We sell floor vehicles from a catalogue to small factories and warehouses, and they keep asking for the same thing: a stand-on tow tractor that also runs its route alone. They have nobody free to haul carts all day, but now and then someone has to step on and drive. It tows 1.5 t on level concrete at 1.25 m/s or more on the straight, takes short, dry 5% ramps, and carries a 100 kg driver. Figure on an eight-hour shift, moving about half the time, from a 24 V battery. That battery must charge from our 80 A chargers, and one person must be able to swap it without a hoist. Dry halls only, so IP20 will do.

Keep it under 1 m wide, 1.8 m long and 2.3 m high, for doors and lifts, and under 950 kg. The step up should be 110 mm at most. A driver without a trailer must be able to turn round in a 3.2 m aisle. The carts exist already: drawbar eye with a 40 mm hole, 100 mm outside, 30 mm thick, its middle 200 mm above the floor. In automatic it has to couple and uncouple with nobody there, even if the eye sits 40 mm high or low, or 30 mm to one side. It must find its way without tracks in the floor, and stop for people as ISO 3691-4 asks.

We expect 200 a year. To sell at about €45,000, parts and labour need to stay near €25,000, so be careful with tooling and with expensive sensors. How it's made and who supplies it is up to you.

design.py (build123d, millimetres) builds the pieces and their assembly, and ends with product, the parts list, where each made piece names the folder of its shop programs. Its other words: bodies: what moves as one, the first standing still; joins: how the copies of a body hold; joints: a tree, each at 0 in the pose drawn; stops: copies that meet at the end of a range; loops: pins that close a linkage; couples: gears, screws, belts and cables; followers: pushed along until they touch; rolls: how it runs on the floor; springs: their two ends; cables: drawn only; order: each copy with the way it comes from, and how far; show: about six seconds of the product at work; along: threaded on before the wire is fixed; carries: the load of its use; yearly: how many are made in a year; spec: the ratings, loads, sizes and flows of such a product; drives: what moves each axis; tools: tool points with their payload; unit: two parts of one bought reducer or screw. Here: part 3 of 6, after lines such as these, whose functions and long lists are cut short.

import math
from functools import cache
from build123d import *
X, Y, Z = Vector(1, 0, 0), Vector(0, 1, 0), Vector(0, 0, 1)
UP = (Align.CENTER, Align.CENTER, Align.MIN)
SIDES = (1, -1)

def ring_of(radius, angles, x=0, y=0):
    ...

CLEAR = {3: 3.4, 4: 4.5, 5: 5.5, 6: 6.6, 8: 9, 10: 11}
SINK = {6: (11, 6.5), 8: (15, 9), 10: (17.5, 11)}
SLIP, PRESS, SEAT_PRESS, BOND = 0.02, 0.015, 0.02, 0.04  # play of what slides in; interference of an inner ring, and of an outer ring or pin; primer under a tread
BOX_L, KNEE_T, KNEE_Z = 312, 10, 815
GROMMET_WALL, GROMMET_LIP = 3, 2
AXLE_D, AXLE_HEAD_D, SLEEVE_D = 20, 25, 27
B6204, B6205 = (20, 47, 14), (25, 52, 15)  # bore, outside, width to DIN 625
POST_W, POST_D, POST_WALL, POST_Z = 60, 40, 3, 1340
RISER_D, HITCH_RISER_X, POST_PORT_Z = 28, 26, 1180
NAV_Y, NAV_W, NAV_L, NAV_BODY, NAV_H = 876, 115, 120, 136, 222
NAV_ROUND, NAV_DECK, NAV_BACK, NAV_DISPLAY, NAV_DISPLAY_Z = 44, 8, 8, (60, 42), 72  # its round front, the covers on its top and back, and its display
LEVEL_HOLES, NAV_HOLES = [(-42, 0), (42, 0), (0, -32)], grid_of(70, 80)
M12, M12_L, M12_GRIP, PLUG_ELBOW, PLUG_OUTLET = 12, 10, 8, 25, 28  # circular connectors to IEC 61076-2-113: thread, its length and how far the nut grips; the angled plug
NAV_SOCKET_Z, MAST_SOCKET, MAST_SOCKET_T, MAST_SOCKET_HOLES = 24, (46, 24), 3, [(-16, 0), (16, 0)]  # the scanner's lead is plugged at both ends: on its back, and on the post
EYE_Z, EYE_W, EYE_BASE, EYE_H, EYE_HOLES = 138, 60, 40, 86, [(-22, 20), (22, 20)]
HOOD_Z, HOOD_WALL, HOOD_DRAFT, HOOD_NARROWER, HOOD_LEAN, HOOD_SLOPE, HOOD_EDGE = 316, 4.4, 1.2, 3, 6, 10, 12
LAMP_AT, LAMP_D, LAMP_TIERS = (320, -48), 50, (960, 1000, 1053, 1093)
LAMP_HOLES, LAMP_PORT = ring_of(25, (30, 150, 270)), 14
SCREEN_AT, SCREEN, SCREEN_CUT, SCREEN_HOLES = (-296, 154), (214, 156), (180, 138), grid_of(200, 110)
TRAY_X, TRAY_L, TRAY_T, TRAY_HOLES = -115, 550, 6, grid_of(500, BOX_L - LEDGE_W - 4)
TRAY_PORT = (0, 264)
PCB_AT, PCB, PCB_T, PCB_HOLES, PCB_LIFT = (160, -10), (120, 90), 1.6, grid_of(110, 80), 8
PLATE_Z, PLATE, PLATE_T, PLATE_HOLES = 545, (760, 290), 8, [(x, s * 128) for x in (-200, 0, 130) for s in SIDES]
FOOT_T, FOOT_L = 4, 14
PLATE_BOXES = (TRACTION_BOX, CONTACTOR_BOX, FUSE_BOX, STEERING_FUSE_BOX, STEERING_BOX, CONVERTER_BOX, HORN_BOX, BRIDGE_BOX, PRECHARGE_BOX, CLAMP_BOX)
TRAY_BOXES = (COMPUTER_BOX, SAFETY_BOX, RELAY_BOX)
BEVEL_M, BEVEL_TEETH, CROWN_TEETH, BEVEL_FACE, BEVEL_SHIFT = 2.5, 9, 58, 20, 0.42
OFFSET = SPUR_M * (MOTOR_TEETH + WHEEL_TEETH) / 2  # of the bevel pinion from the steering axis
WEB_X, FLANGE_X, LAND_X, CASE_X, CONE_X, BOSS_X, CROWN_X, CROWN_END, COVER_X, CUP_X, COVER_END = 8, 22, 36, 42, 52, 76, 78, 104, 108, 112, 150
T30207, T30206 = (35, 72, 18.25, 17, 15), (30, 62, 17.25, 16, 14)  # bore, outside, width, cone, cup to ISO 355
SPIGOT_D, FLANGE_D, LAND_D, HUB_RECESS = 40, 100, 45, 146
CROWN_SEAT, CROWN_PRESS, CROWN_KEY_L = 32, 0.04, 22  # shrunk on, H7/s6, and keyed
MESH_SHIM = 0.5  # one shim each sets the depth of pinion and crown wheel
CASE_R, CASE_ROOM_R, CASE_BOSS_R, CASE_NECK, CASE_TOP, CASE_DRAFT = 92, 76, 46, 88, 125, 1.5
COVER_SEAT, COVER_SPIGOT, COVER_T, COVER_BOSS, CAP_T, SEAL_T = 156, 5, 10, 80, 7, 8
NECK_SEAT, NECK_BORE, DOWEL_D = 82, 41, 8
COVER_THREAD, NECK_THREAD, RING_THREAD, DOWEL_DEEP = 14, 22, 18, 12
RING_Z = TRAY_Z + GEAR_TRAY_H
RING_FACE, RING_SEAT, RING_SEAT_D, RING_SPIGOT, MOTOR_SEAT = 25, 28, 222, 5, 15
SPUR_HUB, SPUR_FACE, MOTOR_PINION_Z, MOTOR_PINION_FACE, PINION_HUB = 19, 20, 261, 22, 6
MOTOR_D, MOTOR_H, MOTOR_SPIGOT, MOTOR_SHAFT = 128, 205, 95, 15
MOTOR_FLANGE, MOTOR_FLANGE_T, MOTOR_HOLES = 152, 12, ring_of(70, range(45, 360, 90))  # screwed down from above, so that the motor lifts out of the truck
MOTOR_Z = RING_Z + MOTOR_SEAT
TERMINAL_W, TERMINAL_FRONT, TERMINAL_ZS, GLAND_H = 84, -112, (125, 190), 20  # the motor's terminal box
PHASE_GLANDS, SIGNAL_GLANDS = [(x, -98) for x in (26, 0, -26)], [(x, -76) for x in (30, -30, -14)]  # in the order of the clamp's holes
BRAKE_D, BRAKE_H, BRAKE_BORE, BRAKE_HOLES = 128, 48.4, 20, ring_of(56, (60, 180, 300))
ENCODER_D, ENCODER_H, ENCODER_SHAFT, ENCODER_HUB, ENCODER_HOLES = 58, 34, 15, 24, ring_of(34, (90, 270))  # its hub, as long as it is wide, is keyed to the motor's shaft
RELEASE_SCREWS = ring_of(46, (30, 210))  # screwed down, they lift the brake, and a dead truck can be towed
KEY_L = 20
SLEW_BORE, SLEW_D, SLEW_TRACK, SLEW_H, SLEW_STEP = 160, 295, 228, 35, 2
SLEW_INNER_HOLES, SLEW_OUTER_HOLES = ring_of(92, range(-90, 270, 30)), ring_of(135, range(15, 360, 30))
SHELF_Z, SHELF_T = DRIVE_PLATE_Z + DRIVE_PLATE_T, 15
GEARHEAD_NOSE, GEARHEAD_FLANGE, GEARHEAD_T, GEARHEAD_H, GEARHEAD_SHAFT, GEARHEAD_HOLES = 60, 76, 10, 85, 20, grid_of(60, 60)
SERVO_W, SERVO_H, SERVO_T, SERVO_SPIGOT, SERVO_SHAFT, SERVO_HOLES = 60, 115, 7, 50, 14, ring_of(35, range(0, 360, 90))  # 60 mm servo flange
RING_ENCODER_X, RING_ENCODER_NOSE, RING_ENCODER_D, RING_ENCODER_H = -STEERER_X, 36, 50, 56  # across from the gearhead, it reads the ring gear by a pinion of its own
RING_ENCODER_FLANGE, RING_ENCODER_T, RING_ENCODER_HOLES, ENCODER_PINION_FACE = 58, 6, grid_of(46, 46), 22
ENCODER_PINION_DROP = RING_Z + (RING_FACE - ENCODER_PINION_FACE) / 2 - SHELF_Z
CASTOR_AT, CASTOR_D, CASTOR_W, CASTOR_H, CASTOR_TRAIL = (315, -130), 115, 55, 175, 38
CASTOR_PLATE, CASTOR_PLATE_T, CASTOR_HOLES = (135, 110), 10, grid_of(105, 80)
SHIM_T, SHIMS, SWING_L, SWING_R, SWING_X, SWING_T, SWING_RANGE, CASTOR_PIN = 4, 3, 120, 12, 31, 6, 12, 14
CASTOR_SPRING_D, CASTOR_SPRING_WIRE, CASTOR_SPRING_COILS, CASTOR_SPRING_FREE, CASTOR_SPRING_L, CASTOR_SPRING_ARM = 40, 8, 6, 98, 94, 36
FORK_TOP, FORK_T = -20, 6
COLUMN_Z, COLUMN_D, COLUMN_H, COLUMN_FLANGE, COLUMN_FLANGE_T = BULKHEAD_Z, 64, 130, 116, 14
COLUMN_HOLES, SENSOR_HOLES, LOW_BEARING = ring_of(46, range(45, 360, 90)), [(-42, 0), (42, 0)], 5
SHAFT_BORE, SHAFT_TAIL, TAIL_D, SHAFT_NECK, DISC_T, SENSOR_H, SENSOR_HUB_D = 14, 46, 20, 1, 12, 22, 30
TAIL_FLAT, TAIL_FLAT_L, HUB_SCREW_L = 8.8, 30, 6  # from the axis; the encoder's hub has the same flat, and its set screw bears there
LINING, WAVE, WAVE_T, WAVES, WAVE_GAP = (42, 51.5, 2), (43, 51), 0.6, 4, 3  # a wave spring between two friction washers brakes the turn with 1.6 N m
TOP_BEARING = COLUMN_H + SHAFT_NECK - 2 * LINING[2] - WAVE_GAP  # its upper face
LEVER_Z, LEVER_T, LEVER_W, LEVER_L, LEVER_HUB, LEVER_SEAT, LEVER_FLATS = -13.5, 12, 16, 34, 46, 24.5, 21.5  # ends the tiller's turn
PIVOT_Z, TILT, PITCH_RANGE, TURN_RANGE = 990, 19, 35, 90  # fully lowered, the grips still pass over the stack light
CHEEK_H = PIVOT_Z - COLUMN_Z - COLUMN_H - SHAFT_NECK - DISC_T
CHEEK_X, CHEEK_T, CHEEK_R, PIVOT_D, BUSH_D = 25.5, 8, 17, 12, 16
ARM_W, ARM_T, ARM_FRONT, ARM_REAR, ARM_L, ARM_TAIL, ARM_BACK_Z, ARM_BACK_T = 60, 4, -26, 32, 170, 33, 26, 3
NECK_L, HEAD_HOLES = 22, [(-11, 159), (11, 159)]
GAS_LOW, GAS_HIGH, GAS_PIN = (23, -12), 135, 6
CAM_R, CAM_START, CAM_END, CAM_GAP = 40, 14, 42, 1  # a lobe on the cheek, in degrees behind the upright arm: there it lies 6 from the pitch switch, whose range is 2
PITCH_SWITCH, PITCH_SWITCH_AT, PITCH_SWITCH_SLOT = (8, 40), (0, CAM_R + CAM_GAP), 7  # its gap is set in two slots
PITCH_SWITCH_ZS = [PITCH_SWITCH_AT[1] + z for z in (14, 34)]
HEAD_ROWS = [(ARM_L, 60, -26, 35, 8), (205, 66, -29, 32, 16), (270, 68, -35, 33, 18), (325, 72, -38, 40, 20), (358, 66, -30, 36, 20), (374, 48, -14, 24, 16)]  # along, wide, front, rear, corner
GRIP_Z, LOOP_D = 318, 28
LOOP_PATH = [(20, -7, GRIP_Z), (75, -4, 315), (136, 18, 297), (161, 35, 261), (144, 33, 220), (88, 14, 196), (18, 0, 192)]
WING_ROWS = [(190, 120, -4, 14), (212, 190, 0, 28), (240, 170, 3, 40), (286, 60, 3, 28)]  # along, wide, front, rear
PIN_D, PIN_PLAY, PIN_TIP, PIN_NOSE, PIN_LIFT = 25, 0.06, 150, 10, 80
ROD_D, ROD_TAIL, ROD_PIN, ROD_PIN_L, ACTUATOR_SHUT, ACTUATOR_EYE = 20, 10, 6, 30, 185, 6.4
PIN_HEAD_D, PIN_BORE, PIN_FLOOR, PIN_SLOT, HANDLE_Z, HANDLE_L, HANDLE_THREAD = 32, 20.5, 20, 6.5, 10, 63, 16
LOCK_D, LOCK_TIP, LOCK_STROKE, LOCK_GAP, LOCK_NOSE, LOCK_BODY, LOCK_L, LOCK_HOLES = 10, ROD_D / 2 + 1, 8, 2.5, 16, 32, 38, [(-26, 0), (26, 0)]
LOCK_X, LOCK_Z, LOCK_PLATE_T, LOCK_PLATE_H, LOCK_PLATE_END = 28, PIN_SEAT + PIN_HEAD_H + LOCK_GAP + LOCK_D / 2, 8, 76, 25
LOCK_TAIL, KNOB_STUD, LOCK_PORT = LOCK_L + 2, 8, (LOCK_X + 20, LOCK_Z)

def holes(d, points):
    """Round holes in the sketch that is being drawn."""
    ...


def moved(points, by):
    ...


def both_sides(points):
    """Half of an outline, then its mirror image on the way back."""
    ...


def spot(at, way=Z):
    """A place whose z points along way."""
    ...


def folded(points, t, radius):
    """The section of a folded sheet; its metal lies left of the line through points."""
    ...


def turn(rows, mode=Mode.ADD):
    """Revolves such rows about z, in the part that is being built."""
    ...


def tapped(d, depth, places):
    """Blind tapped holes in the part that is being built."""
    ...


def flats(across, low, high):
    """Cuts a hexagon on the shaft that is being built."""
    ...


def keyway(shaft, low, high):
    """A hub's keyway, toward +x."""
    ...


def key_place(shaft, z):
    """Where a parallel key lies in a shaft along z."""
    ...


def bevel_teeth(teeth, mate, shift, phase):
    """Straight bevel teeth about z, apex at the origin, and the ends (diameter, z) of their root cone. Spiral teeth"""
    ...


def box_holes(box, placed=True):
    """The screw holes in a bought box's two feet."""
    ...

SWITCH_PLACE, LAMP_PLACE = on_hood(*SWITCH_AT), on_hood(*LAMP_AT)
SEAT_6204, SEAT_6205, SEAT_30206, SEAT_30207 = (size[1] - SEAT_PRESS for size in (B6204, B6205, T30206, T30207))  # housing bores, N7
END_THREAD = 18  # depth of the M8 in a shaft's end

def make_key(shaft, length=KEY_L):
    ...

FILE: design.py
# ---------------------------------------------------------------- tiller

COLUMN = [(SEAT_6205, 0, 0.5), (COLUMN_FLANGE, 0, 1), (COLUMN_FLANGE, COLUMN_FLANGE_T, 1), (COLUMN_D, COLUMN_FLANGE_T), (COLUMN_D, COLUMN_H, 1), (SEAT_6205, COLUMN_H, 0.5),
          (SEAT_6205, TOP_BEARING - B6205[2]), (B6205[1] - 6, TOP_BEARING - B6205[2]), (B6205[1] - 6, LOW_BEARING + B6205[2]), (SEAT_6205, LOW_BEARING + B6205[2])]
TILLER_SHAFT = [(SHAFT_BORE, -SHAFT_TAIL), (TAIL_D - SLIP, -SHAFT_TAIL, 0.5), (TAIL_D - SLIP, LEVER_Z + 1), (LEVER_SEAT, LEVER_Z + 1, 0.5), (LEVER_SEAT, LEVER_Z + LEVER_T + 0.2), (B6205[0] + PRESS, LEVER_Z + LEVER_T + 1.2),
                (B6205[0] + PRESS, TOP_BEARING), (32, TOP_BEARING), (32, COLUMN_H + SHAFT_NECK), (COLUMN_D, COLUMN_H + SHAFT_NECK), (COLUMN_D, COLUMN_H + SHAFT_NECK + DISC_T, 1), (SHAFT_BORE, COLUMN_H + SHAFT_NECK + DISC_T)]
CIRCLIPS = {15: (14.3, 1, 1.1), 20: (19, 1.2, 1.3), 25: (23.9, 1.2, 1.3)}  # by shaft: groove, thickness, groove's width, to DIN 471


def circlip_groove(shaft, top):
    d, _, width = CIRCLIPS[shaft]
    turn([(d, top - width), (shaft + 2, top - width), (shaft + 2, top), (d, top)], Mode.SUBTRACT)


def make_tiller_column():
    with BuildPart() as column:
        turn(COLUMN)
        with Locations(*COLUMN_HOLES):
            Cylinder(CLEAR[8] / 2, 2 * COLUMN_FLANGE_T, mode=Mode.SUBTRACT)
    return column.part


def make_tiller_shaft():
    with BuildPart() as shaft:
        turn(TILLER_SHAFT)
        circlip_groove(B6205[0], LOW_BEARING)
        circlip_groove(TAIL_D, LEVER_Z)
        flats(LEVER_FLATS, LEVER_Z, LEVER_Z + LEVER_T + 0.2)
        with Locations((0, -TAIL_FLAT, -SHAFT_TAIL)):
            Box(TAIL_D, TAIL_D, TAIL_FLAT_L, align=(Align.CENTER, Align.MAX, Align.MIN), mode=Mode.SUBTRACT)
    return shaft.part


def make_tiller_stop_lever():
    with BuildPart() as lever:
        with BuildSketch():
            Rectangle(LEVER_W, LEVER_L, align=(Align.CENTER, Align.MAX))
            Circle(LEVER_L, mode=Mode.INTERSECT)
            Circle(LEVER_HUB / 2)
            RegularPolygon(LEVER_FLATS / 2 + 0.15, 6, major_radius=False, mode=Mode.SUBTRACT)
        extrude(amount=LEVER_T)
    return lever.part


def make_tiller_cheek():
    """About the pitch pin. Upright, the arm's web stands on its front ledge; lowered, the arm's back meets its rear edge."""
    upright = lambda y, z: Vector(y, z).rotate(Axis.Z, -TILT)
    lowered = lambda y, z: Vector(y, z).rotate(Axis.Z, -TILT - PITCH_RANGE)
    ledge, heel, knee = upright(ARM_FRONT - 3, 0), lowered(ARM_REAR + 7, ARM_BACK_Z), lowered(9, ARM_BACK_Z)
    crown, lobe, foot = (upright(0, r).rotate(Axis.Z, -a) for r, a in ((CAM_R, CAM_END), (CAM_R, CAM_START), (CHEEK_R, 0)))
    with BuildPart() as cheek:
        with BuildSketch(Plane.YZ) as outline:
            with BuildLine():
                Polyline(upright(-CHEEK_R, 0), ledge, (-34, -32), (-18, -CHEEK_H), (18, -CHEEK_H), heel, knee, crown)
                RadiusArc(crown, lobe, -CAM_R)
                Line(lobe, foot)
                RadiusArc(foot, upright(-CHEEK_R, 0), -CHEEK_R)
            make_face()
            for corner, radius in ((ledge, 2), (heel, 3), (knee, 4), (foot, 4), ((-34, -32), 8)):
                fillet(outline.vertices().sort_by_distance(corner)[0], radius)
            holes(BUSH_D, [(0, 0)])
            holes(GAS_PIN - SEAT_PRESS, [GAS_LOW])
        extrude(amount=CHEEK_T / 2, both=True)
    return cheek.part


def make_tiller_arm():
    """About the pitch pin, z along the arm."""
    half, bend_end = ARM_W / 2, ARM_FRONT + 2 * ARM_T + 1
    with BuildPart() as arm:
        extrude(Plane.XY.offset(-ARM_TAIL) * folded(both_sides([(-half, ARM_REAR), (-half, ARM_FRONT)]), ARM_T, ARM_T), amount=ARM_L + ARM_TAIL, dir=Z)
        with BuildSketch(Plane.YZ) as outline:
            Polygon((ARM_FRONT - 1, 0), (bend_end, 0), (bend_end + 2, -12), (6, -ARM_TAIL), (ARM_REAR, -ARM_TAIL), (ARM_REAR, ARM_L), (ARM_FRONT - 1, ARM_L), align=None)
            fillet(outline.vertices().group_by(Axis.Y)[0], 14)
            holes(PIVOT_D - SEAT_PRESS, [(0, 0)])
            holes(GAS_PIN - SEAT_PRESS, [(0, GAS_HIGH)])
        extrude(amount=ARM_W, both=True, mode=Mode.INTERSECT)
        with Locations(*[spot((x, ARM_FRONT, z), Y) for x, z in HEAD_HOLES]):
            Cylinder(CLEAR[5] / 2, 3 * ARM_T, mode=Mode.SUBTRACT)
        with BuildSketch(Plane.YZ.offset(-half)):
            with Locations(*[(PITCH_SWITCH_AT[0], z) for z in PITCH_SWITCH_ZS]):
                SlotOverall(PITCH_SWITCH_SLOT, CLEAR[3], rotation=90)
        extrude(amount=ARM_T, mode=Mode.SUBTRACT)
    return arm.part


def make_arm_back():
    with BuildPart() as back:
        with BuildSketch(Plane.XZ):
            Rectangle(ARM_W - ARM_T, ARM_L - ARM_BACK_Z, align=(Align.CENTER, Align.MIN))
        extrude(amount=-ARM_BACK_T)
    return back.part


# ---------------------------------------------------------------- electrics


def make_electrical_plate():
    with BuildPart() as plate:
        with BuildSketch():
            RectangleRounded(*PLATE, 8)
            holes(CLEAR[8], PLATE_HOLES)
            for box in PLATE_BOXES:
                holes(box[4], box_holes(box))
        extrude(amount=PLATE_T)
    return plate.part


def make_control_tray():
    with BuildPart() as tray:
        with BuildSketch():
            RectangleRounded(TRAY_L, BOX_L - 8, 8)
            holes(CLEAR[6], TRAY_HOLES)
            holes(3, moved(PCB_HOLES, PCB_AT))
            holes(RISER_D, moved([TRAY_PORT], (-TRAY_X, -BOX_L / 2)))
            for box in TRAY_BOXES:
                holes(box[4], box_holes(box))
        extrude(amount=TRAY_T)
    return tray.part


def make_io_board():
    with BuildPart() as board:
        with BuildSketch():
            Rectangle(*PCB)
            holes(3.2, PCB_HOLES)
        extrude(amount=PCB_T)
    return board.part


# ---------------------------------------------------------------- bought: fasteners, bearings, seals

CAP_HEADS = {3: (5.5, 2.5), 4: (7, 3), 5: (8.5, 4), 6: (10, 5), 8: (13, 6), 10: (16, 8)}  # ISO 4762: head, key
BUTTON_HEADS = {3: (5.7, 1.65, 2), 4: (7.6, 2.2, 2.5), 5: (9.5, 2.75, 3), 6: (10.5, 3.3, 4), 8: (14, 4.4, 5)}  # ISO 7380: head, height, key
FLAT_HEADS = {6: (13.44, 4)}  # ISO 10642: head, key
NUTS = {4: (7, 3.2, 5), 6: (10, 5.2, 7)}  # ISO 10511: across flats, hexagon, height
M6_WASHER, M8_WASHER, M10_WASHER, WIDE_WASHER = (6.4, 12, 1.6), (8.4, 16, 1.6), (10.5, 20, 2), (10.5, 30, 2.5)  # ISO 7089 and 7093: bore, outside, thickness


def screw(d, length, head, top, key, deep):
    with BuildPart() as part:
        turn([(0, -length), (d, -length, 0.1 * d), *head, (0, top)])
        with BuildSketch(Plane.XY.offset(top)):
            RegularPolygon(key / 2, 6, major_radius=False)
        extrude(amount=-deep, mode=Mode.SUBTRACT)
    return part.part


@cache
def make_cap_screw(d, length):
    head, key = CAP_HEADS[d]
    return screw(d, length, [(d, 0), (head, 0), (head, d, 0.1 * d)], d, key, 0.55 * d)


@cache
def make_button_screw(d, length):
    head, height, key = BUTTON_HEADS[d]
    return screw(d, length, [(d, 0), (head, 0), (head, 0.15 * height), (0.8 * head, 0.65 * height), (1.25 * key, height)], height, key, 0.6 * height)


@cache
def make_flat_screw(d, length):
    head, key = FLAT_HEADS[d]
    return screw(d, length, [(d, (d - head) / 2), (head, 0)], 0, key, 0.44 * d)


@cache
def make_lock_nut(d):
    flats, hexagon, height = NUTS[d]
    with BuildPart() as nut:
        with BuildSketch():
            RegularPolygon(flats / 2, 6, major_radius=False)
        extrude(amount=hexagon)
        Cylinder(0.46 * flats, height, align=UP)
        Hole(d / 2)
    return nut.part


@cache
def make_dowel(d, length):
    with BuildPart() as dowel:
        turn([(0, 0), (d, 0, 0.1 * d), (d, length, 0.1 * d), (0, length)])
    return dowel.part


def make_spring_pin(d, length, wall=1.2, taper=1.3, slot=0.72):
    """To ISO 8752, as fitted; it runs down -z, and its slot faces -y."""
    with BuildPart() as pin:
        with Locations((0, 0, -length / 2)):
            Cylinder(d / 2, length)
            chamfer(pin.edges().filter_by(GeomType.CIRCLE), taper, wall / 2)
            Cylinder(d / 2 - wall, length, mode=Mode.SUBTRACT)
        with Locations((0, -d / 2, -length / 2)):
            Box(slot, d, length, mode=Mode.SUBTRACT)
    return pin.part


def make_diamond_pin():
    """Its upper end is relieved along y, toward the round dowel."""
    with BuildPart() as pin:
        turn([(0, 0), (DOWEL_D, 0, 0.8), (DOWEL_D, DOWEL_DEEP), (DOWEL_D - SLIP, DOWEL_DEEP), (DOWEL_D - SLIP, 20, 0.8), (0, 20)])
        with BuildSketch(Plane.XY.offset(DOWEL_DEEP)):
            Circle(5)
            Polygon((5.6, 0), (0, 3.2), (-5.6, 0), (0, -3.2), align=None, mode=Mode.SUBTRACT)
        extrude(amount=10, mode=Mode.SUBTRACT)
    return pin.part


def make_set_screw(d, length):
    return screw(d, length, [(d, 0)], 0, d / 2, d / 2)


@cache
def make_ring(bore, outside, length):
    """Spacers, shims, washers, bushes, and the rings of rolling bearings."""
    with BuildPart() as ring:
        Cylinder(outside / 2, length, align=UP)
        Hole(bore / 2)
    return ring.part


def make_inner_ring(size):
    return make_ring(size[0], size[0] + 8.6, size[2])


def make_outer_ring(size):
    return make_ring(size[0] + 8.8, size[1], size[2])


def make_circlip(shaft):
    groove, t, _ = CIRCLIPS[shaft]
    inner, back, lug = groove / 2, 0.08 * shaft + 1, 0.08 * shaft + 2.4
    with BuildPart() as clip:
        with BuildSketch():
            with Locations((0, 0.2 * back)):
                Circle(inner + 0.8 * back)
            Rectangle(2.9 * lug, inner + lug, align=(Align.CENTER, Align.MAX))
            Circle(inner + lug, mode=Mode.INTERSECT)
            Circle(inner, mode=Mode.SUBTRACT)
            Rectangle(0.9 * lug, shaft, align=(Align.CENTER, Align.MAX), mode=Mode.SUBTRACT)
            holes(lug / 2, [(s * 0.95 * lug, -math.sqrt((inner + lug / 2) ** 2 - (0.95 * lug) ** 2)) for s in SIDES])  # for the pliers
        extrude(amount=-t)
    return clip.part


def make_taper_cup(size):
    """Its back lies on z = 0."""
    _, outside, _, _, cup = size
    with BuildPart() as ring:
        turn([(0.81 * outside, 0), (outside, 0, 1), (outside, cup), (0.81 * outside + cup / 2, cup)])
    return ring.part


def make_taper_cone(size):
    """Inner ring with its rollers."""
    bore, outside, width, cone, _ = size
    lean, roller = 12, 0.12 * outside
    with BuildPart() as ring:
        turn([(bore, width - cone), (0.61 * outside, width - cone), (0.67 * outside, width - 3), (0.74 * outside, width - 3), (0.74 * outside, width), (bore, width, 1)])
        with PolarLocations(0.405 * outside + 2 - roller / 2 / math.cos(math.radians(lean)) - 0.1, 16):
            with Locations(Location((0, 0, 8), (0, lean, 0))):
                Cone(0.46 * roller, 0.5 * roller, 0.62 * cone)
    return ring.part


def make_shaft_seal():
    outside = T30207[1]
    with BuildPart() as seal:
        turn([(LAND_D + 2, 0), (outside, 0), (outside, SEAL_T), (outside - 4, SEAL_T), (outside - 4, 2), (LAND_D + 6, 2), (LAND_D + 6, SEAL_T - 1), (LAND_D, SEAL_T - 2), (LAND_D, SEAL_T - 3)])
    return seal.part


def make_end_cap():
    d = T30206[1]
    with BuildPart() as cap:
        turn([(0, CAP_T - 2), (d - 5, CAP_T - 2), (d - 5, 0), (d, 0, 0.5), (d, CAP_T), (0, CAP_T)])
    return cap.part


def make_oil_plug():
    return screw(10, 8, [(10, 0), (14, 0), (14, 3, 0.5)], 3, 5, 5)


def make_breather():
    with BuildPart() as plug:
        turn([(3, -8), (10, -8, 1), (10, 0), (14, 0), (14, 2), (9, 2), (9, 8), (12, 8), (12, 13, 1.5), (0, 13), (0, 11), (3, 11)])
        with BuildSketch(Plane.XY.offset(2)):
            RegularPolygon(7, 6, major_radius=False)
            holes(3, [(0, 0)])
        extrude(amount=5)
        with Locations(spot((0, 0, 9.5), X)):
            Hole(0.75)
    return plug.part


def make_o_ring(bore, cord):
    with BuildPart() as ring:
        Torus((bore + cord) / 2, cord / 2)
    return ring.part


def make_grommet(d, wall):
    """Edge guard round a cable port."""
    with BuildPart() as grommet:
        turn([(d - 2 * GROMMET_WALL, -GROMMET_LIP, 1), (d + 8, -GROMMET_LIP), (d + 8, 0), (d, 0), (d, wall + GROMMET_LIP), (d - 2 * GROMMET_WALL, wall + GROMMET_LIP, 1)])
    return grommet.part


def make_post_plug():
    with BuildPart() as plug:
        with BuildSketch():
            RectangleRounded(POST_W, POST_D, 2 * POST_WALL)
        extrude(amount=4)
        with BuildSketch():
            RectangleRounded(POST_W - 2 * POST_WALL, POST_D - 2 * POST_WALL, POST_WALL)
        extrude(amount=-12)
    return plug.part


# ---------------------------------------------------------------- bought: wheels and drives


def make_tyre(d, width, bore):
    with BuildPart() as tyre:
        Cylinder(d / 2, width)
        fillet(tyre.edges().filter_by(GeomType.CIRCLE), 6)
        Hole(bore / 2)
    return tyre.part


def make_castor_plate():
    with BuildPart() as plate:
        with BuildSketch():
            RectangleRounded(*CASTOR_PLATE, 8)
            holes(CLEAR[8], CASTOR_HOLES)
        extrude(amount=-CASTOR_PLATE_T)
        turn([(0, -CASTOR_PLATE_T), (0, FORK_UNDER - 3), (30, FORK_UNDER - 3), (30, FORK_UNDER - 0.2), (16, FORK_UNDER - 0.2), (16, -16), (70, -16), (74, -CASTOR_PLATE_T)])  # upper race and king pin
    return plate.part


CASTOR_AXLE = Vector(0, CASTOR_TRAIL, CASTOR_D / 2 - CASTOR_H)
SWING_AT, FORK_UNDER = CASTOR_AXLE - Y * SWING_L, FORK_TOP - FORK_T
CASTOR_SPRING_AT = Vector(0, SWING_AT.Y + CASTOR_SPRING_ARM, FORK_UNDER - CASTOR_SPRING_L)
SPRING_SPIGOT = CASTOR_SPRING_D / 2 - CASTOR_SPRING_WIRE - 1.5


def make_castor_fork():
    """The spring holds the arm down on a bar; two lugs end its rise."""
    inner, front, back, bar = SWING_X + SWING_T + 0.3, SWING_AT.Y - SWING_R - 2, SWING_AT.Y + 58, SWING_AT.Z - SWING_R
    with BuildPart() as fork:
        with BuildSketch(Plane.YZ):
            Polygon((front + 26, FORK_TOP), (front, -60), (front, bar - 5), (back, bar - 5), (back, -76), (CASTOR_TRAIL, FORK_UNDER), (CASTOR_TRAIL, FORK_TOP), align=None)
        extrude(amount=inner + FORK_T, both=True)
        with BuildSketch(Plane.YZ):
            Polygon((front, FORK_UNDER), (front, bar - 5), (back - 18, bar - 5), (back - 18, bar), (CASTOR_TRAIL, bar), (CASTOR_TRAIL, FORK_UNDER), align=None)
        extrude(amount=inner, both=True, mode=Mode.SUBTRACT)
        with Locations(Pos(SWING_AT) * Rot(SWING_RANGE, 0, 0)):
            with Locations(*[(s * (inner + SWING_X) / 2, 50, SWING_R) for s in SIDES]):
                Box(inner - SWING_X, 16, 12, align=UP)
        turn([(16, FORK_TOP), (70, FORK_TOP), (70, -16.1), (16, -16.1)])  # lower race
        Hole(8.1)
        with Locations(spot(SWING_AT, X)):
            Cylinder(CASTOR_PIN / 2, 2 * (inner + FORK_T))
        with Locations(CASTOR_SPRING_AT + Z * (CASTOR_SPRING_L - 6)):
            Cylinder(SPRING_SPIGOT, 6, align=UP)
    return fork.part


def make_castor_arm():
    with BuildPart() as arm:
        with BuildSketch(Plane.YZ.offset(SWING_X)):
            with Locations((SWING_AT.Y + SWING_L / 2, SWING_AT.Z)):
                SlotCenterToCenter(SWING_L, 2 * SWING_R)
            holes(CASTOR_PIN + 0.1, [(SWING_AT.Y, SWING_AT.Z)])
        extrude(amount=SWING_T)
        mirror(about=Plane.YZ)
        with Locations(CASTOR_SPRING_AT):  # the spring's seat
            Box(2 * SWING_X, CASTOR_SPRING_D, CASTOR_SPRING_AT.Z - SWING_AT.Z + SWING_R, align=(Align.CENTER, Align.CENTER, Align.MAX))
            Cylinder(SPRING_SPIGOT, 6, align=UP)
        with Locations(spot(CASTOR_AXLE, X)):
            Cylinder(CASTOR_PIN / 2, 2 * SWING_X)
    return arm.part


def make_castor_wheel():
    with BuildPart() as wheel:
        with Locations(spot(CASTOR_AXLE, X)):
            Cylinder(CASTOR_D / 2, CASTOR_W)
            fillet(wheel.edges().filter_by(GeomType.CIRCLE), 8)
            Cylinder(16, 2 * SWING_X - 0.4)
            Hole(CASTOR_PIN / 2 + 0.05)
    return wheel.part


BEVEL_END = CASE_TOP + SPUR_HUB + SPUR_FACE - 1
SPUR_KEY_Z = BEVEL_END - 5 - KEY_L / 2


def make_bevel_pinion():
    teeth, (small, large) = bevel_teeth(BEVEL_TEETH, CROWN_TEETH, BEVEL_SHIFT, 0)
    with BuildPart() as pinion:
        turn([(0, small[1]), small, large, (SLEEVE_D, NECK_SEAT - 5), (SLEEVE_D, NECK_SEAT - MESH_SHIM), (B6204[0], NECK_SEAT - MESH_SHIM), (B6204[0], BEVEL_END, 1), (0, BEVEL_END)])
        add(teeth)
        add(key_place(B6204[0], SPUR_KEY_Z) * make_key(B6204[0]), mode=Mode.SUBTRACT)
        tapped(8, END_THREAD, [spot((0, 0, BEVEL_END))])
    return pinion.part


def make_crown_wheel():
    teeth, (small, large) = bevel_teeth(CROWN_TEETH, BEVEL_TEETH, -BEVEL_SHIFT, 0.5)
    front, back, end = CROWN_X - OFFSET, COVER_X - COVER_SPIGOT - 3 - OFFSET, CROWN_END - OFFSET
    with BuildPart() as wheel:
        turn([(CROWN_SEAT, front, 0.3), (50, front), (50, small[1] + 3), (small[0], small[1] + 3), small, large, (large[0], back), (50, back), (50, end), (CROWN_SEAT, end)])
        add(teeth)
        keyway(CROWN_SEAT, front, end)
    return wheel.part


def make_traction_housing():
    """The phases and the leads of brake and encoder end inside its terminal box; six glands grip their cables."""
    low, high = TERMINAL_ZS
    with BuildPart() as housing:
        with BuildSketch(Plane.XY.offset(low)):
            RectangleRounded(TERMINAL_W, -TERMINAL_FRONT, 6, align=(Align.CENTER, Align.MAX))
            Circle(MOTOR_D / 2 - 6, mode=Mode.SUBTRACT)
            with Locations((0, -MOTOR_D / 4)):
                Rectangle(2 * TERMINAL_W, MOTOR_D, align=(Align.CENTER, Align.MIN), mode=Mode.SUBTRACT)
        extrude(amount=high - low)
        for across, glands in ((20, PHASE_GLANDS), (13, SIGNAL_GLANDS)):
            with BuildSketch(Plane.XY.offset(high)):
                with Locations(*glands):
                    RegularPolygon(across / 2, 6, major_radius=False)
            extrude(amount=GLAND_H)
        turn([(20.2, -3), (MOTOR_SPIGOT - SLIP, -3, 0.5), (MOTOR_SPIGOT - SLIP, 0), (MOTOR_FLANGE, 0, 1), (MOTOR_FLANGE, MOTOR_FLANGE_T), (MOTOR_D, MOTOR_FLANGE_T), (MOTOR_D, MOTOR_H, 1), (20.2, MOTOR_H),
              (20.2, MOTOR_H - 20), (MOTOR_D - 14, MOTOR_H - 20), (MOTOR_D - 14, 20), (20.2, 20)])
        with Locations(*MOTOR_HOLES):
            Cylinder(CLEAR[6] / 2, MOTOR_FLANGE_T, align=UP, mode=Mode.SUBTRACT)
        tapped(6, 14, [spot((x, y, MOTOR_H)) for x, y in BRAKE_HOLES])
    return housing.part

def make_traction_stator():
    with BuildPart() as stator:
        turn([(74, 26, 4), (104, 26, 4), (104, 48), (MOTOR_D - 14, 48), (MOTOR_D - 14, 160), (104, 160), (104, 182, 4), (74, 182, 4), (74, 160), (69, 160), (69, 48), (74, 48)])
    return stator.part


def make_traction_rotor():
    low, top = MOTOR_PINION_Z - MOTOR_Z, MOTOR_H + BRAKE_H
    with BuildPart() as rotor:
        turn([(0, low - 3.5), (MOTOR_SHAFT, low - 3.5, 0.5), (MOTOR_SHAFT, low + MOTOR_PINION_FACE), (20, low + MOTOR_PINION_FACE), (20, 20.2), (30, 20.2), (30, 48), (68, 48), (68, 160), (30, 160),
              (30, MOTOR_H - 20.2), (BRAKE_BORE, MOTOR_H - 20.2), (BRAKE_BORE, top, 0.5), (ENCODER_SHAFT, top), (ENCODER_SHAFT, top + ENCODER_HUB - 1, 0.5), (0, top + ENCODER_HUB - 1)])
        circlip_groove(MOTOR_SHAFT, low)
        add([key_place(d, z) * make_key(d) for d, z in ((MOTOR_SHAFT, low + MOTOR_PINION_FACE / 2), (BRAKE_BORE, MOTOR_H + 11), (ENCODER_SHAFT, top + 11.5))])  # sold with its keys
    return rotor.part


def make_brake_body():
    with BuildPart() as body:
        turn([(36, 9.2), (BRAKE_D, 9.2), (BRAKE_D, 16), (BRAKE_D - 2, 16), (BRAKE_D - 2, 16.5), (BRAKE_D, 16.5), (BRAKE_D, BRAKE_H, 1), (36, BRAKE_H)])
        with Locations(*BRAKE_HOLES):
            Cylinder(5, 10, align=UP)
            Hole(3.2)
        with BuildSketch(Plane.XY.offset(BRAKE_H)):
            with Locations(*RELEASE_SCREWS):
                RegularPolygon(5, 6, major_radius=False)
        extrude(amount=8)
        tapped(4, 8, [spot((x, y, BRAKE_H)) for x, y in ENCODER_HOLES])
    return body.part


def make_brake_disc():
    with BuildPart() as disc:
        turn([(BRAKE_BORE, 0.1), (99, 0.1), (99, 9.1), (34, 9.1), (34, 20), (BRAKE_BORE, 20)])
        keyway(BRAKE_BORE, 0, 22)
    return disc.part


def make_traction_encoder():
    with BuildPart() as encoder:
        with BuildSketch():
            SlotOverall(80, 16, rotation=90)
            holes(CLEAR[4], ENCODER_HOLES)
        extrude(amount=3)
        turn([(0, 0), (ENCODER_D, 0), (ENCODER_D, ENCODER_H, 2), (0, ENCODER_H)])
        turn([(0, 0), (ENCODER_HUB + 0.1, 0), (ENCODER_HUB + 0.1, 9.9), (47, 9.9), (47, 14.1), (ENCODER_HUB + 0.1, 14.1), (ENCODER_HUB + 0.1, ENCODER_HUB + 1), (0, ENCODER_HUB + 1)], Mode.SUBTRACT)
    return encoder.part


def make_traction_encoder_hub():
    """With its code disc."""
    with BuildPart() as hub:
        turn([(ENCODER_SHAFT, 0, 0.3), (ENCODER_HUB, 0), (ENCODER_HUB, 10), (46, 10), (46, 14), (ENCODER_HUB, 14), (ENCODER_HUB, ENCODER_HUB), (ENCODER_SHAFT, ENCODER_HUB)])
        keyway(ENCODER_SHAFT, 0, ENCODER_HUB)
    return hub.part


def make_ring_encoder():
    nose = ENCODER_PINION_DROP + ENCODER_PINION_FACE + 2
    with BuildPart() as encoder:
        with BuildSketch():
            RectangleRounded(RING_ENCODER_FLANGE, RING_ENCODER_FLANGE, 5)
            holes(CLEAR[5], RING_ENCODER_HOLES)
        extrude(amount=RING_ENCODER_T)
        turn([(0, nose), (RING_ENCODER_NOSE, nose, 1), (RING_ENCODER_NOSE, 0), (RING_ENCODER_D, 0), (RING_ENCODER_D, RING_ENCODER_H, 2), (0, RING_ENCODER_H)])
        turn([(0, nose), (20.1, nose), (20.1, 11.9), (41, 11.9), (41, 16.1), (0, 16.1)], Mode.SUBTRACT)
    return encoder.part


def make_ring_encoder_shaft():
    low, high = ENCODER_PINION_DROP, ENCODER_PINION_DROP + ENCODER_PINION_FACE
    with BuildPart() as shaft:
        turn([(0, low - 3.5), (ENCODER_SHAFT, low - 3.5, 0.5), (ENCODER_SHAFT, high), (20, high), (20, 12), (40, 12), (40, 16), (0, 16)])
        circlip_groove(ENCODER_SHAFT, low)
        add(key_place(ENCODER_SHAFT, (low + high) / 2) * make_key(ENCODER_SHAFT))
    return shaft.part


def make_slew_outer():
    c, v = SLEW_H / 2, 9
    with BuildPart() as ring:
        turn([(SLEW_TRACK + 0.2, 0), (SLEW_D, 0, 1), (SLEW_D, SLEW_H, 1), (SLEW_TRACK + 0.2, SLEW_H), (SLEW_TRACK + 0.2, c + v), (SLEW_TRACK + 0.2 + 2 * v, c), (SLEW_TRACK + 0.2, c - v)])
        with Locations(*SLEW_OUTER_HOLES):
            Hole(5)
    return ring.part


def make_slew_inner():
    c, v, top = SLEW_H / 2 + SLEW_STEP, 9, SLEW_H - 1
    with BuildPart() as ring:
        turn([(SLEW_BORE, 0, 1), (SLEW_TRACK, 0), (SLEW_TRACK, c - v), (SLEW_TRACK + 2 * v, c), (SLEW_TRACK, c + v), (SLEW_TRACK, top), (SLEW_BORE, top, 1)])
        with Locations(*[(x, y, top) for x, y in SLEW_INNER_HOLES]):
            CounterBoreHole(CLEAR[10] / 2, SINK[10][0] / 2, SINK[10][1])
    return ring.part


PINION_DROP = RING_Z - SHELF_Z  # of the steering pinion below the gearhead's flange
PINION_TOP = PINION_DROP + RING_FACE + PINION_HUB
SUN_Z, SERVO_TIP = 62, -30


def make_gearhead():
    with BuildPart() as case:
        with BuildSketch():
            RectangleRounded(GEARHEAD_FLANGE, GEARHEAD_FLANGE, 6)
            holes(CLEAR[6], GEARHEAD_HOLES)
        extrude(amount=GEARHEAD_T)
        turn([(0, PINION_TOP + 2), (GEARHEAD_NOSE, PINION_TOP + 2, 1), (GEARHEAD_NOSE, GEARHEAD_T), (70, GEARHEAD_T), (70, GEARHEAD_H, 1), (0, GEARHEAD_H)])
        with BuildSketch(Plane.XY.offset(GEARHEAD_H)):  # the motor's face
            RectangleRounded(SERVO_W + 2, SERVO_W + 2, 8, rotation=45)
        extrude(amount=-14)
        turn([(0, PINION_TOP), (25.1, PINION_TOP), (25.1, 19.9), (54, 19.9), (54, 50.1), (26.1, 50.1), (26.1, SUN_Z - 0.1), (34, SUN_Z - 0.1), (34, SUN_Z + 12.1), (26.1, SUN_Z + 12.1), (26.1, GEARHEAD_H - 4),
              (SERVO_SPIGOT, GEARHEAD_H - 4), (SERVO_SPIGOT, GEARHEAD_H), (0, GEARHEAD_H)], Mode.SUBTRACT)
        tapped(4, 8, [spot((x, y, GEARHEAD_H)) for x, y in SERVO_HOLES])
    return case.part


def make_gearhead_output():
    with BuildPart() as output:
        turn([(0, PINION_DROP + 1), (GEARHEAD_SHAFT, PINION_DROP + 1, 1), (GEARHEAD_SHAFT, PINION_TOP), (25, PINION_TOP), (25, 20), (52, 20), (52, 50), (0, 50)])
        add(key_place(GEARHEAD_SHAFT, PINION_DROP + 16) * make_key(GEARHEAD_SHAFT))
        tapped(8, END_THREAD, [spot((0, 0, PINION_DROP + 1), -Z)])
    return output.part


def make_gearhead_input():
    """The sun's shaft, with a keyed bore for the motor."""
    floor, top = GEARHEAD_H + SERVO_TIP, GEARHEAD_H - 5
    with BuildPart() as sun:
        turn([(0, 50.5), (26, 50.5), (26, SUN_Z), (33, SUN_Z), (33, SUN_Z + 12), (26, SUN_Z + 12), (26, top), (SERVO_SHAFT, top, 0.5), (SERVO_SHAFT, floor), (0, floor)])
        keyway(SERVO_SHAFT, floor, top)
    return sun.part


def make_steering_motor():
    with BuildPart() as motor:
        with BuildSketch():
            RectangleRounded(SERVO_W, SERVO_W, 6, rotation=45)
            holes(CLEAR[4], SERVO_HOLES)
        extrude(amount=SERVO_T)
        turn([(0, -3), (SERVO_SPIGOT - SLIP, -3, 0.5), (SERVO_SPIGOT - SLIP, 0), (SERVO_W, 0), (SERVO_W, SERVO_H - 25, 1), (54, SERVO_H - 25), (54, SERVO_H, 2), (0, SERVO_H)])  # the encoder's cap on top
        turn([(0, -3), (SERVO_SHAFT + 0.1, -3), (SERVO_SHAFT + 0.1, 11.9), (33, 11.9), (33, 72.1), (10.1, 72.1), (10.1, 90), (0, 90)], Mode.SUBTRACT)
    return motor.part


def make_steering_rotor():
    with BuildPart() as rotor:
        turn([(0, SERVO_TIP), (SERVO_SHAFT, SERVO_TIP, 0.5), (SERVO_SHAFT, 12), (32, 12), (32, 72), (10, 72), (10, 88), (0, 88)])
        add(key_place(SERVO_SHAFT, SERVO_TIP + 13) * make_key(SERVO_SHAFT))
    return rotor.part


def make_actuator_body():
    """Hangs from its eye at the origin; the motor lies beside the tube."""
    with BuildPart() as body:
        with BuildSketch(Plane.XY.offset(-14)):
            with Locations((-19, 0)):
                SlotCenterToCenter(38, 44)
        extrude(amount=-30)
        fillet(body.edges().filter_by(Plane.XY), 2.5)
        turn([(0, -44), (0, 18 - ACTUATOR_SHUT), (36, 18 - ACTUATOR_SHUT, 1), (36, 32 - ACTUATOR_SHUT), (33, 32 - ACTUATOR_SHUT), (33, -44)])
        with Locations((-38, 0, -102)):
            Cylinder(17, 58, align=UP)
        with Locations((0, 0, -7)):
            Box(ROD_D, ROD_D, 14)
        with Locations(spot((0, 0, 0), X)):
            Cylinder(ROD_D / 2, ROD_D)
            Hole(ACTUATOR_EYE / 2)
        with Locations((0, 0, -44 - ACTUATOR_SHUT)):
            Cylinder(ROD_D / 2 + 0.1, ACTUATOR_SHUT, align=UP, mode=Mode.SUBTRACT)
        with Locations((0, 0, -54 - PIN_LIFT)):  # the nut's travel
            Cylinder(ROD_D / 2 + 3.1, PIN_LIFT + 10, align=UP, mode=Mode.SUBTRACT)
    return body.part


def make_actuator_rod():
    with BuildPart() as rod:
        turn([(0, -ROD_TAIL), (ROD_D, -ROD_TAIL, 0.5), (ROD_D, ACTUATOR_SHUT - 54), (ROD_D + 6, ACTUATOR_SHUT - 54), (ROD_D + 6, ACTUATOR_SHUT - 44), (0, ACTUATOR_SHUT - 44)])
        with Locations(spot((0, 0, 0), X)):
            Cylinder(ROD_PIN / 2, 2 * ROD_D, mode=Mode.SUBTRACT)
    return rod.part


@cache
def make_coil_spring(outside, wire, coils, length):
    """As fitted, with its ends ground flat."""
    with BuildPart() as spring:
        with BuildLine() as path:
            Helix(length / coils, length, (outside - wire) / 2)
        with BuildSketch(Plane(path.line @ 0, z_dir=path.line % 0)):
            Circle(wire / 2)
        sweep(path=path.line, is_frenet=True)
        split(bisect_by=Plane.XY, keep=Keep.TOP)
        split(bisect_by=Plane.XY.offset(length), keep=Keep.BOTTOM)
    return spring.part


def make_pin_lock():
    """Its flange lies on z = 0; coil, spring and contact are inside."""
    with BuildPart() as lock:
        with BuildSketch():
            SlotOverall(LOCK_PLATE_H - 8, LOCK_BODY)
            holes(CLEAR[5], LOCK_HOLES)
        extrude(amount=FOOT_T)
        turn([(0, -LOCK_PLATE_T), (LOCK_NOSE, -LOCK_PLATE_T, 0.5), (LOCK_NOSE, 0), (LOCK_BODY, 0), (LOCK_BODY, LOCK_L, 1), (0, LOCK_L)])
        Hole(LOCK_D / 2 + 0.04)
        with Locations((0, 0, 6)):  # the armature's travel
            Cylinder(10.1, 18 + LOCK_STROKE, align=UP, mode=Mode.SUBTRACT)
    return lock.part


def make_lock_bolt():
    with BuildPart() as bolt:
        turn([(0, LOCK_TIP - LOCK_X), (LOCK_D, LOCK_TIP - LOCK_X, 0.5), (LOCK_D, 6), (20, 6), (20, 24), (LOCK_D, 24), (LOCK_D, LOCK_TAIL), (0, LOCK_TAIL)])
        tapped(5, KNOB_STUD + 2, [spot((0, 0, LOCK_TAIL))])
    return bolt.part


def make_lock_knob():
    with BuildPart() as knob:
        turn([(0, -KNOB_STUD), (5, -KNOB_STUD, 0.5), (5, 0), (LOCK_D, 0), (LOCK_D, 18), (25, 22), (25, 30, 2), (0, 30)])
    return knob.part


def make_pin_handle():
    with BuildPart() as handle:
        turn([(0, -11), (8, -11, 0.8), (8, 0), (10, 0), (10, HANDLE_L - 12), (0, HANDLE_L - 12)])
        with Locations((0, 0, HANDLE_L - 12.5)):
            Sphere(12.5)
    return handle.part


def make_barrel_sensor(size):
    """A threaded switch; its face lies on z = 0."""
    d, length, _, _ = size
    with BuildPart() as sensor:
        turn([(0, 0), (d, 0, 0.5), (d, -length, 0.5), (0, -length)])
    return sensor.part


def make_sensor_nut(size):
    with BuildPart() as nut:
        with BuildSketch():
            RegularPolygon(size[0] / 2 + 3, 6, major_radius=False)
            holes(size[0], [(0, 0)])
        extrude(amount=4)
    return nut.part


def gas_eye():
    """The flat eye of a gas spring, its pin along x and its neck along z."""
    with Locations(spot((0, 0, 0), X)):
        Cylinder(6, 6)
    Box(6, 9, 16, align=UP)
    with Locations(spot((0, 0, 0), X)):
        Cylinder(3.05, 6, mode=Mode.SUBTRACT)


def make_gas_tube():
    with BuildPart() as tube:
        turn([(0, 16), (15, 16, 2), (15, 86, 1), (6.1, 86), (6.1, 22), (0, 22)])
        gas_eye()
    return tube.part


def make_gas_rod():
    with BuildPart() as rod:
        turn([(0, 16), (6, 16), (6, 81), (0, 81)])
        gas_eye()
    return rod.part


# ---------------------------------------------------------------- bought: controls and sensors


@cache
def make_belly_button():
    with BuildPart() as button:
        with BuildSketch(Plane.YZ) as outline:
            Polygon((-10, 360), (28, 336), (54, 336), (50, 381), (-4, 382), (-12, 374), align=None)
            fillet(outline.vertices().group_by(Axis.Y)[-2], 34)
        extrude(amount=37, both=True)
        fillet([e for f in button.faces().filter_by(Axis.X) for e in f.edges()], 7)
    return button.part


@cache
def make_throttle():
    """A butterfly, on the grip's axis z."""
    with BuildPart() as throttle:
        turn([(0, 0), (62, 0), (62, 8), (46, 22, 2), (0, 22)])
        with BuildSketch(Plane.XZ):
            Polygon((20, 4), (36, 4), (34, 34), (26, 34), align=None)
            mirror(about=Plane.YZ)
        extrude(amount=7, both=True)
        Hole(LOOP_D / 2 + 3)
    return throttle.part


@cache
def make_push_pad(width, length):
    with BuildPart() as pad:
        with BuildSketch():
            RectangleRounded(width, length, 5)
        extrude(amount=-10)
        fillet(pad.faces().sort_by(Axis.Z)[-1].edges(), 2)
    return pad.part


THROTTLE_PLACES = [Plane((s * 36, -7, GRIP_Z), Vector(0, 1, -0.6), X * s).location for s in SIDES]
HORN_PAD, HORN_PLACE = (48, 42), Plane((0, -40, 290), X, -Y).location
ROCKER, ROCKER_PLACES = (34, 16), [Plane((s * 64, -2, 236), (1, 0, s * 0.4), -Y).location for s in SIDES]


def make_tiller_head():
    """In the arm's frame: a spine, two wings for the rockers, two grip loops, and a neck that plugs into the arm."""
    with BuildPart() as loop:
        with BuildLine() as path:
            Spline(*LOOP_PATH, tangents=[X, -X])
        for t in (k / 10 for k in range(11)):
            with BuildSketch(Plane(path.line @ t, (path.line % t).cross(Y), path.line % t)):
                Circle(LOOP_D / 2)
        loft()
    with BuildPart() as wings:
        for z, width, front, rear in WING_ROWS:
            with BuildSketch(Plane.XY.offset(z)):
                with Locations((0, front)):
                    RectangleRounded(width, rear - front, 8, align=(Align.CENTER, Align.MIN))
        loft(ruled=True)
    with BuildPart() as head:
        for z, width, front, rear, corner in HEAD_ROWS:
            with BuildSketch(Plane.XY.offset(z)):
                with Locations((0, front)):
                    RectangleRounded(width, rear - front, corner, align=(Align.CENTER, Align.MIN))
        loft()
        add([wings.part, loop.part, mirror(loop.part, Plane.YZ, mode=Mode.PRIVATE)])
        with BuildSketch(Plane.XY.offset(ARM_L)):
            with Locations((0, ARM_FRONT + ARM_T)):
                RectangleRounded(ARM_W - 2 * ARM_T - 0.6, ARM_REAR - ARM_FRONT - ARM_T - 0.3, 5, align=(Align.CENTER, Align.MIN))
        extrude(amount=-NECK_L)
        add([make_belly_button(), HORN_PLACE * make_push_pad(*HORN_PAD), *[p * make_push_pad(*ROCKER) for p in ROCKER_PLACES], *[p * make_throttle() for p in THROTTLE_PLACES]], mode=Mode.SUBTRACT)
        tapped(5, 14, [spot((x, ARM_FRONT + ARM_T, z), -Y) for x, z in HEAD_HOLES])
    return head.part


def make_pitch_switch():
    """In the arm's frame, on the inside of its far wall; it looks down on the cheek."""
    side, length = PITCH_SWITCH
    with BuildPart() as switch:
        with Locations(((side - ARM_W) / 2 + ARM_T, *PITCH_SWITCH_AT)):
            Box(side, side, length, align=UP)
        with Locations(*[spot((ARM_T - ARM_W / 2, PITCH_SWITCH_AT[0], z), -X) for z in PITCH_SWITCH_ZS]):
            Hole(1.5)
    return switch.part


def make_wave_spring():
    radius, rise, steps = sum(WAVE) / 4, (WAVE_GAP + 0.4 - WAVE_T) / 2, 8 * WAVES
    with BuildPart() as spring:
        for k in range(1, steps):
            (x, y), = ring_of(radius, [360 * k / steps])
            with BuildSketch(Plane((x, y, WAVE_GAP / 2 + rise * math.sin(2 * math.pi * WAVES * k / steps)), (x, y, 0), (y, -x, 0))):
                Rectangle((WAVE[1] - WAVE[0]) / 2, WAVE_T)
        loft()
    return spring.part


def make_angle_sensor():
    with BuildPart() as sensor:
        with BuildSketch():
            SlotOverall(98, 16)
            holes(CLEAR[4], SENSOR_HOLES)
        extrude(amount=-3)
        turn([(0, 0), (0, -SENSOR_H), (68, -SENSOR_H, 2), (68, 0)])
        Hole(SENSOR_HUB_D / 2 + 0.1)
    return sensor.part


SET_SCREW = spot((0, -TAIL_FLAT - HUB_SCREW_L, -SENSOR_H - 4.5), -Y)


def make_sensor_hub():
    with BuildPart() as hub:
        turn([(TAIL_D, -1), (TAIL_D, -SENSOR_H - 9, 0.3), (SENSOR_HUB_D, -SENSOR_H - 9), (SENSOR_HUB_D, -1)])
        with Locations((0, -TAIL_FLAT - 5 * SLIP, -1)):
            Box(TAIL_D / 2, 2, TAIL_FLAT_L, align=(Align.CENTER, Align.MAX, Align.MAX))
        with Locations(SET_SCREW):
            Cylinder(2, TAIL_D, mode=Mode.SUBTRACT)
    return hub.part


def nav_plan(back=0):
    with BuildSketch() as plan:
        with Locations((0, -back / 2)):
            Rectangle(NAV_W, NAV_L - back)
        fillet(plan.vertices().group_by(Axis.Y)[0], NAV_ROUND)
        if not back:
            fillet(plan.vertices().group_by(Axis.Y)[-1], 6)
    return plan.sketch


def make_nav_display():
    """It follows the round front."""
    with BuildPart() as display:
        with BuildSketch(Plane.XZ.offset(NAV_L / 2 - 10)):
            with Locations((0, NAV_DISPLAY_Z)):
                RectangleRounded(*NAV_DISPLAY, 10)
        extrude(amount=11)
        extrude(Pos(0, -1) * nav_plan(), amount=NAV_BODY, mode=Mode.INTERSECT)
    return display.part


def make_nav_body():
    with BuildPart() as body:
        extrude(nav_plan(NAV_BACK), amount=NAV_BODY - NAV_DECK)
        chamfer(body.faces().sort_by(Axis.Z)[0].edges().sort_by(Axis.Y)[:-1], 2)
        add(make_nav_display(), mode=Mode.SUBTRACT)
        tapped(6, 10, [spot((x, y, 0), -Z) for x, y in NAV_HOLES])
    return body.part


NAV_SOCKET = Vector(0, NAV_L / 2, NAV_SOCKET_Z)


def make_nav_cover():
    """Over the scanner's top and down its back, with its socket."""
    with BuildPart() as cover:
        extrude(nav_plan(), amount=NAV_BODY)
        chamfer(cover.faces().sort_by(Axis.Z)[-1].edges(), 3)
        with Locations((0, -NAV_BACK, 0)):
            Box(2 * NAV_W, NAV_L, NAV_BODY - NAV_DECK, align=UP, mode=Mode.SUBTRACT)
        with Locations(spot(NAV_SOCKET, Y)):
            Cylinder(M12 / 2, M12_L, align=UP)
    return cover.part


def make_nav_head():
    """The window that the beam sweeps through, under its black cap."""
    high = NAV_H - NAV_BODY
    with BuildPart() as head:
        turn([(0, 0), (92, 0), (108, 20), (112, 20), (112, 27, 2), (72, 38), (68, high), (0, high)])
        fillet(head.faces().sort_by(Axis.Z)[-1].edges(), 18)
        with Locations((0, NAV_L / 2 - 14, 0)):
            Box(80, 22, 25, align=UP)
    return head.part


def make_mast_socket():
    with BuildPart() as socket:
        with BuildSketch():
            RectangleRounded(*MAST_SOCKET, 5)
            holes(CLEAR[4], MAST_SOCKET_HOLES)
        extrude(amount=MAST_SOCKET_T)
        turn([(0, -8), (16, -8, 0.5), (16, 0), (M12, 0), (M12, MAST_SOCKET_T + M12_L), (0, MAST_SOCKET_T + M12_L)])
    return socket.part


def make_scanner_plug():
    """Angled; its lead leaves toward +x."""
    with BuildPart() as plug:
        turn([(M12, 0), (15, 0, 0.5), (15, 14), (14, 14), (14, PLUG_ELBOW + 7, 2), (0, PLUG_ELBOW + 7), (0, M12_GRIP), (M12, M12_GRIP)])
        with Locations(spot((0, 0, PLUG_ELBOW), X)):
            Cylinder(5, PLUG_OUTLET, align=UP)
    return plug.part


def make_eye_base():
    """The obstacle scanner; its back lies on y = 0."""
    with BuildPart() as base:
        with BuildSketch() as plan:
            Rectangle(EYE_W, EYE_W, align=(Align.CENTER, Align.MAX))
            fillet(plan.vertices().group_by(Axis.Y)[0], 6)
        extrude(amount=EYE_BASE)
        tapped(4, 8, [spot((x, 0, z), Y) for x, z in EYE_HOLES])
    return base.part


def make_eye_window():
    with BuildPart() as window:
        turn([(0, 0), (EYE_W - 2, 0), (EYE_W - 12, EYE_H - EYE_BASE, 4), (0, EYE_H - EYE_BASE)])
    return window.part


def make_screen_case():
    with BuildPart() as case:
        with BuildSketch():
            RectangleRounded(*SCREEN, 6)
        extrude(amount=9)
        chamfer(case.faces().sort_by(Axis.Z)[-1].edges(), 1.5)
        with BuildSketch():
            RectangleRounded(SCREEN_CUT[0] - 2, SCREEN_CUT[1] - 2, 4)
        extrude(amount=-32)
        add(make_screen_glass(), mode=Mode.SUBTRACT)
        with Locations(*SCREEN_HOLES):
            Cylinder(2, 7.5, align=UP, mode=Mode.SUBTRACT)
    return case.part


def make_screen_glass():
    with BuildPart() as glass:
        with Locations((0, 0, 7)):
            Box(156, 94, 2, align=UP)
    return glass.part


def make_button_body():
    with BuildPart() as body:
        turn([(0, -13), (22, -13), (22, 0), (30, 0), (30, 11, 1), (0, 11)])
    return body.part


def make_stop_head():
    with BuildPart() as head:
        turn([(0, 11), (26, 11), (32, 28), (56, 30), (56, 48), (0, 48)])
        fillet(head.faces().sort_by(Axis.Z)[-1].edges(), 12)
    return head.part


def make_rear_stop_head():
    with BuildPart() as head:
        turn([(0, 0), (28, 0), (28, 16), (40, 18), (40, 30), (0, 30)])
        fillet(head.faces().sort_by(Axis.Z)[-1].edges(), 8)
    return head.part


def make_switch_key():
    with BuildPart() as key:
        turn([(0, 11), (20, 11), (20, 14, 1), (0, 14)])
        with BuildSketch(Plane.XZ):
            with Locations((0, 13)):
                RectangleRounded(22, 20, 6, align=(Align.CENTER, Align.MIN))
        extrude(amount=1.2, both=True)
    return key.part


def make_contact_block():
    with BuildPart() as block:
        with Locations((0, 0, -47)):
            Box(28, 38, 34, align=UP)
    return block.part


def make_panel_nut():
    with BuildPart() as nut:
        with BuildSketch():
            RegularPolygon(13.5, 6, major_radius=False, rotation=0)
            holes(22, [(0, 0)])
        extrude(amount=-6)
    return nut.part


LAMP_FOOT = LAMP_PLACE.position


def make_lamp_base():
    """Foot, knuckle and body of the stack light; the knuckle takes up the hood's slope."""
    body, top = LAMP_TIERS[0] - LAMP_FOOT.Z, LAMP_TIERS[-1] - LAMP_FOOT.Z
    with BuildPart() as column:
        turn([(0, 6), (26, 6), (26, 82), (LAMP_D, 88), (LAMP_D, body), (6, body), (6, top - 4), (11, top - 4), (11, top - 1), (0, top - 1)])  # its tie rod holds the tiers
        with Locations(spot((0, 0, 62), X)):
            Cylinder(18, 36)
    with BuildPart() as base:
        turn([(0, -14), (LAMP_PORT - 2, -14), (LAMP_PORT - 2, 0), (68, 0), (68, 9), (34, 16), (0, 16)])
        add(column.part, rotation=(-HOOD_SLOPE, 0, 0))
        tapped(4, 9, [spot((x, y, 0), -Z) for x, y in LAMP_HOLES])
    return base.part


def make_lamp_tier(k):
    high = LAMP_TIERS[k + 1] - LAMP_TIERS[k]
    with BuildPart() as tier:
        turn([(6, 0), (LAMP_D, 0, 0.5), *([(LAMP_D, high, 2), (12, high), (12, high - 4), (6, high - 4)] if k == 2 else [(LAMP_D, high, 0.5), (6, high)])])
    return tier.part
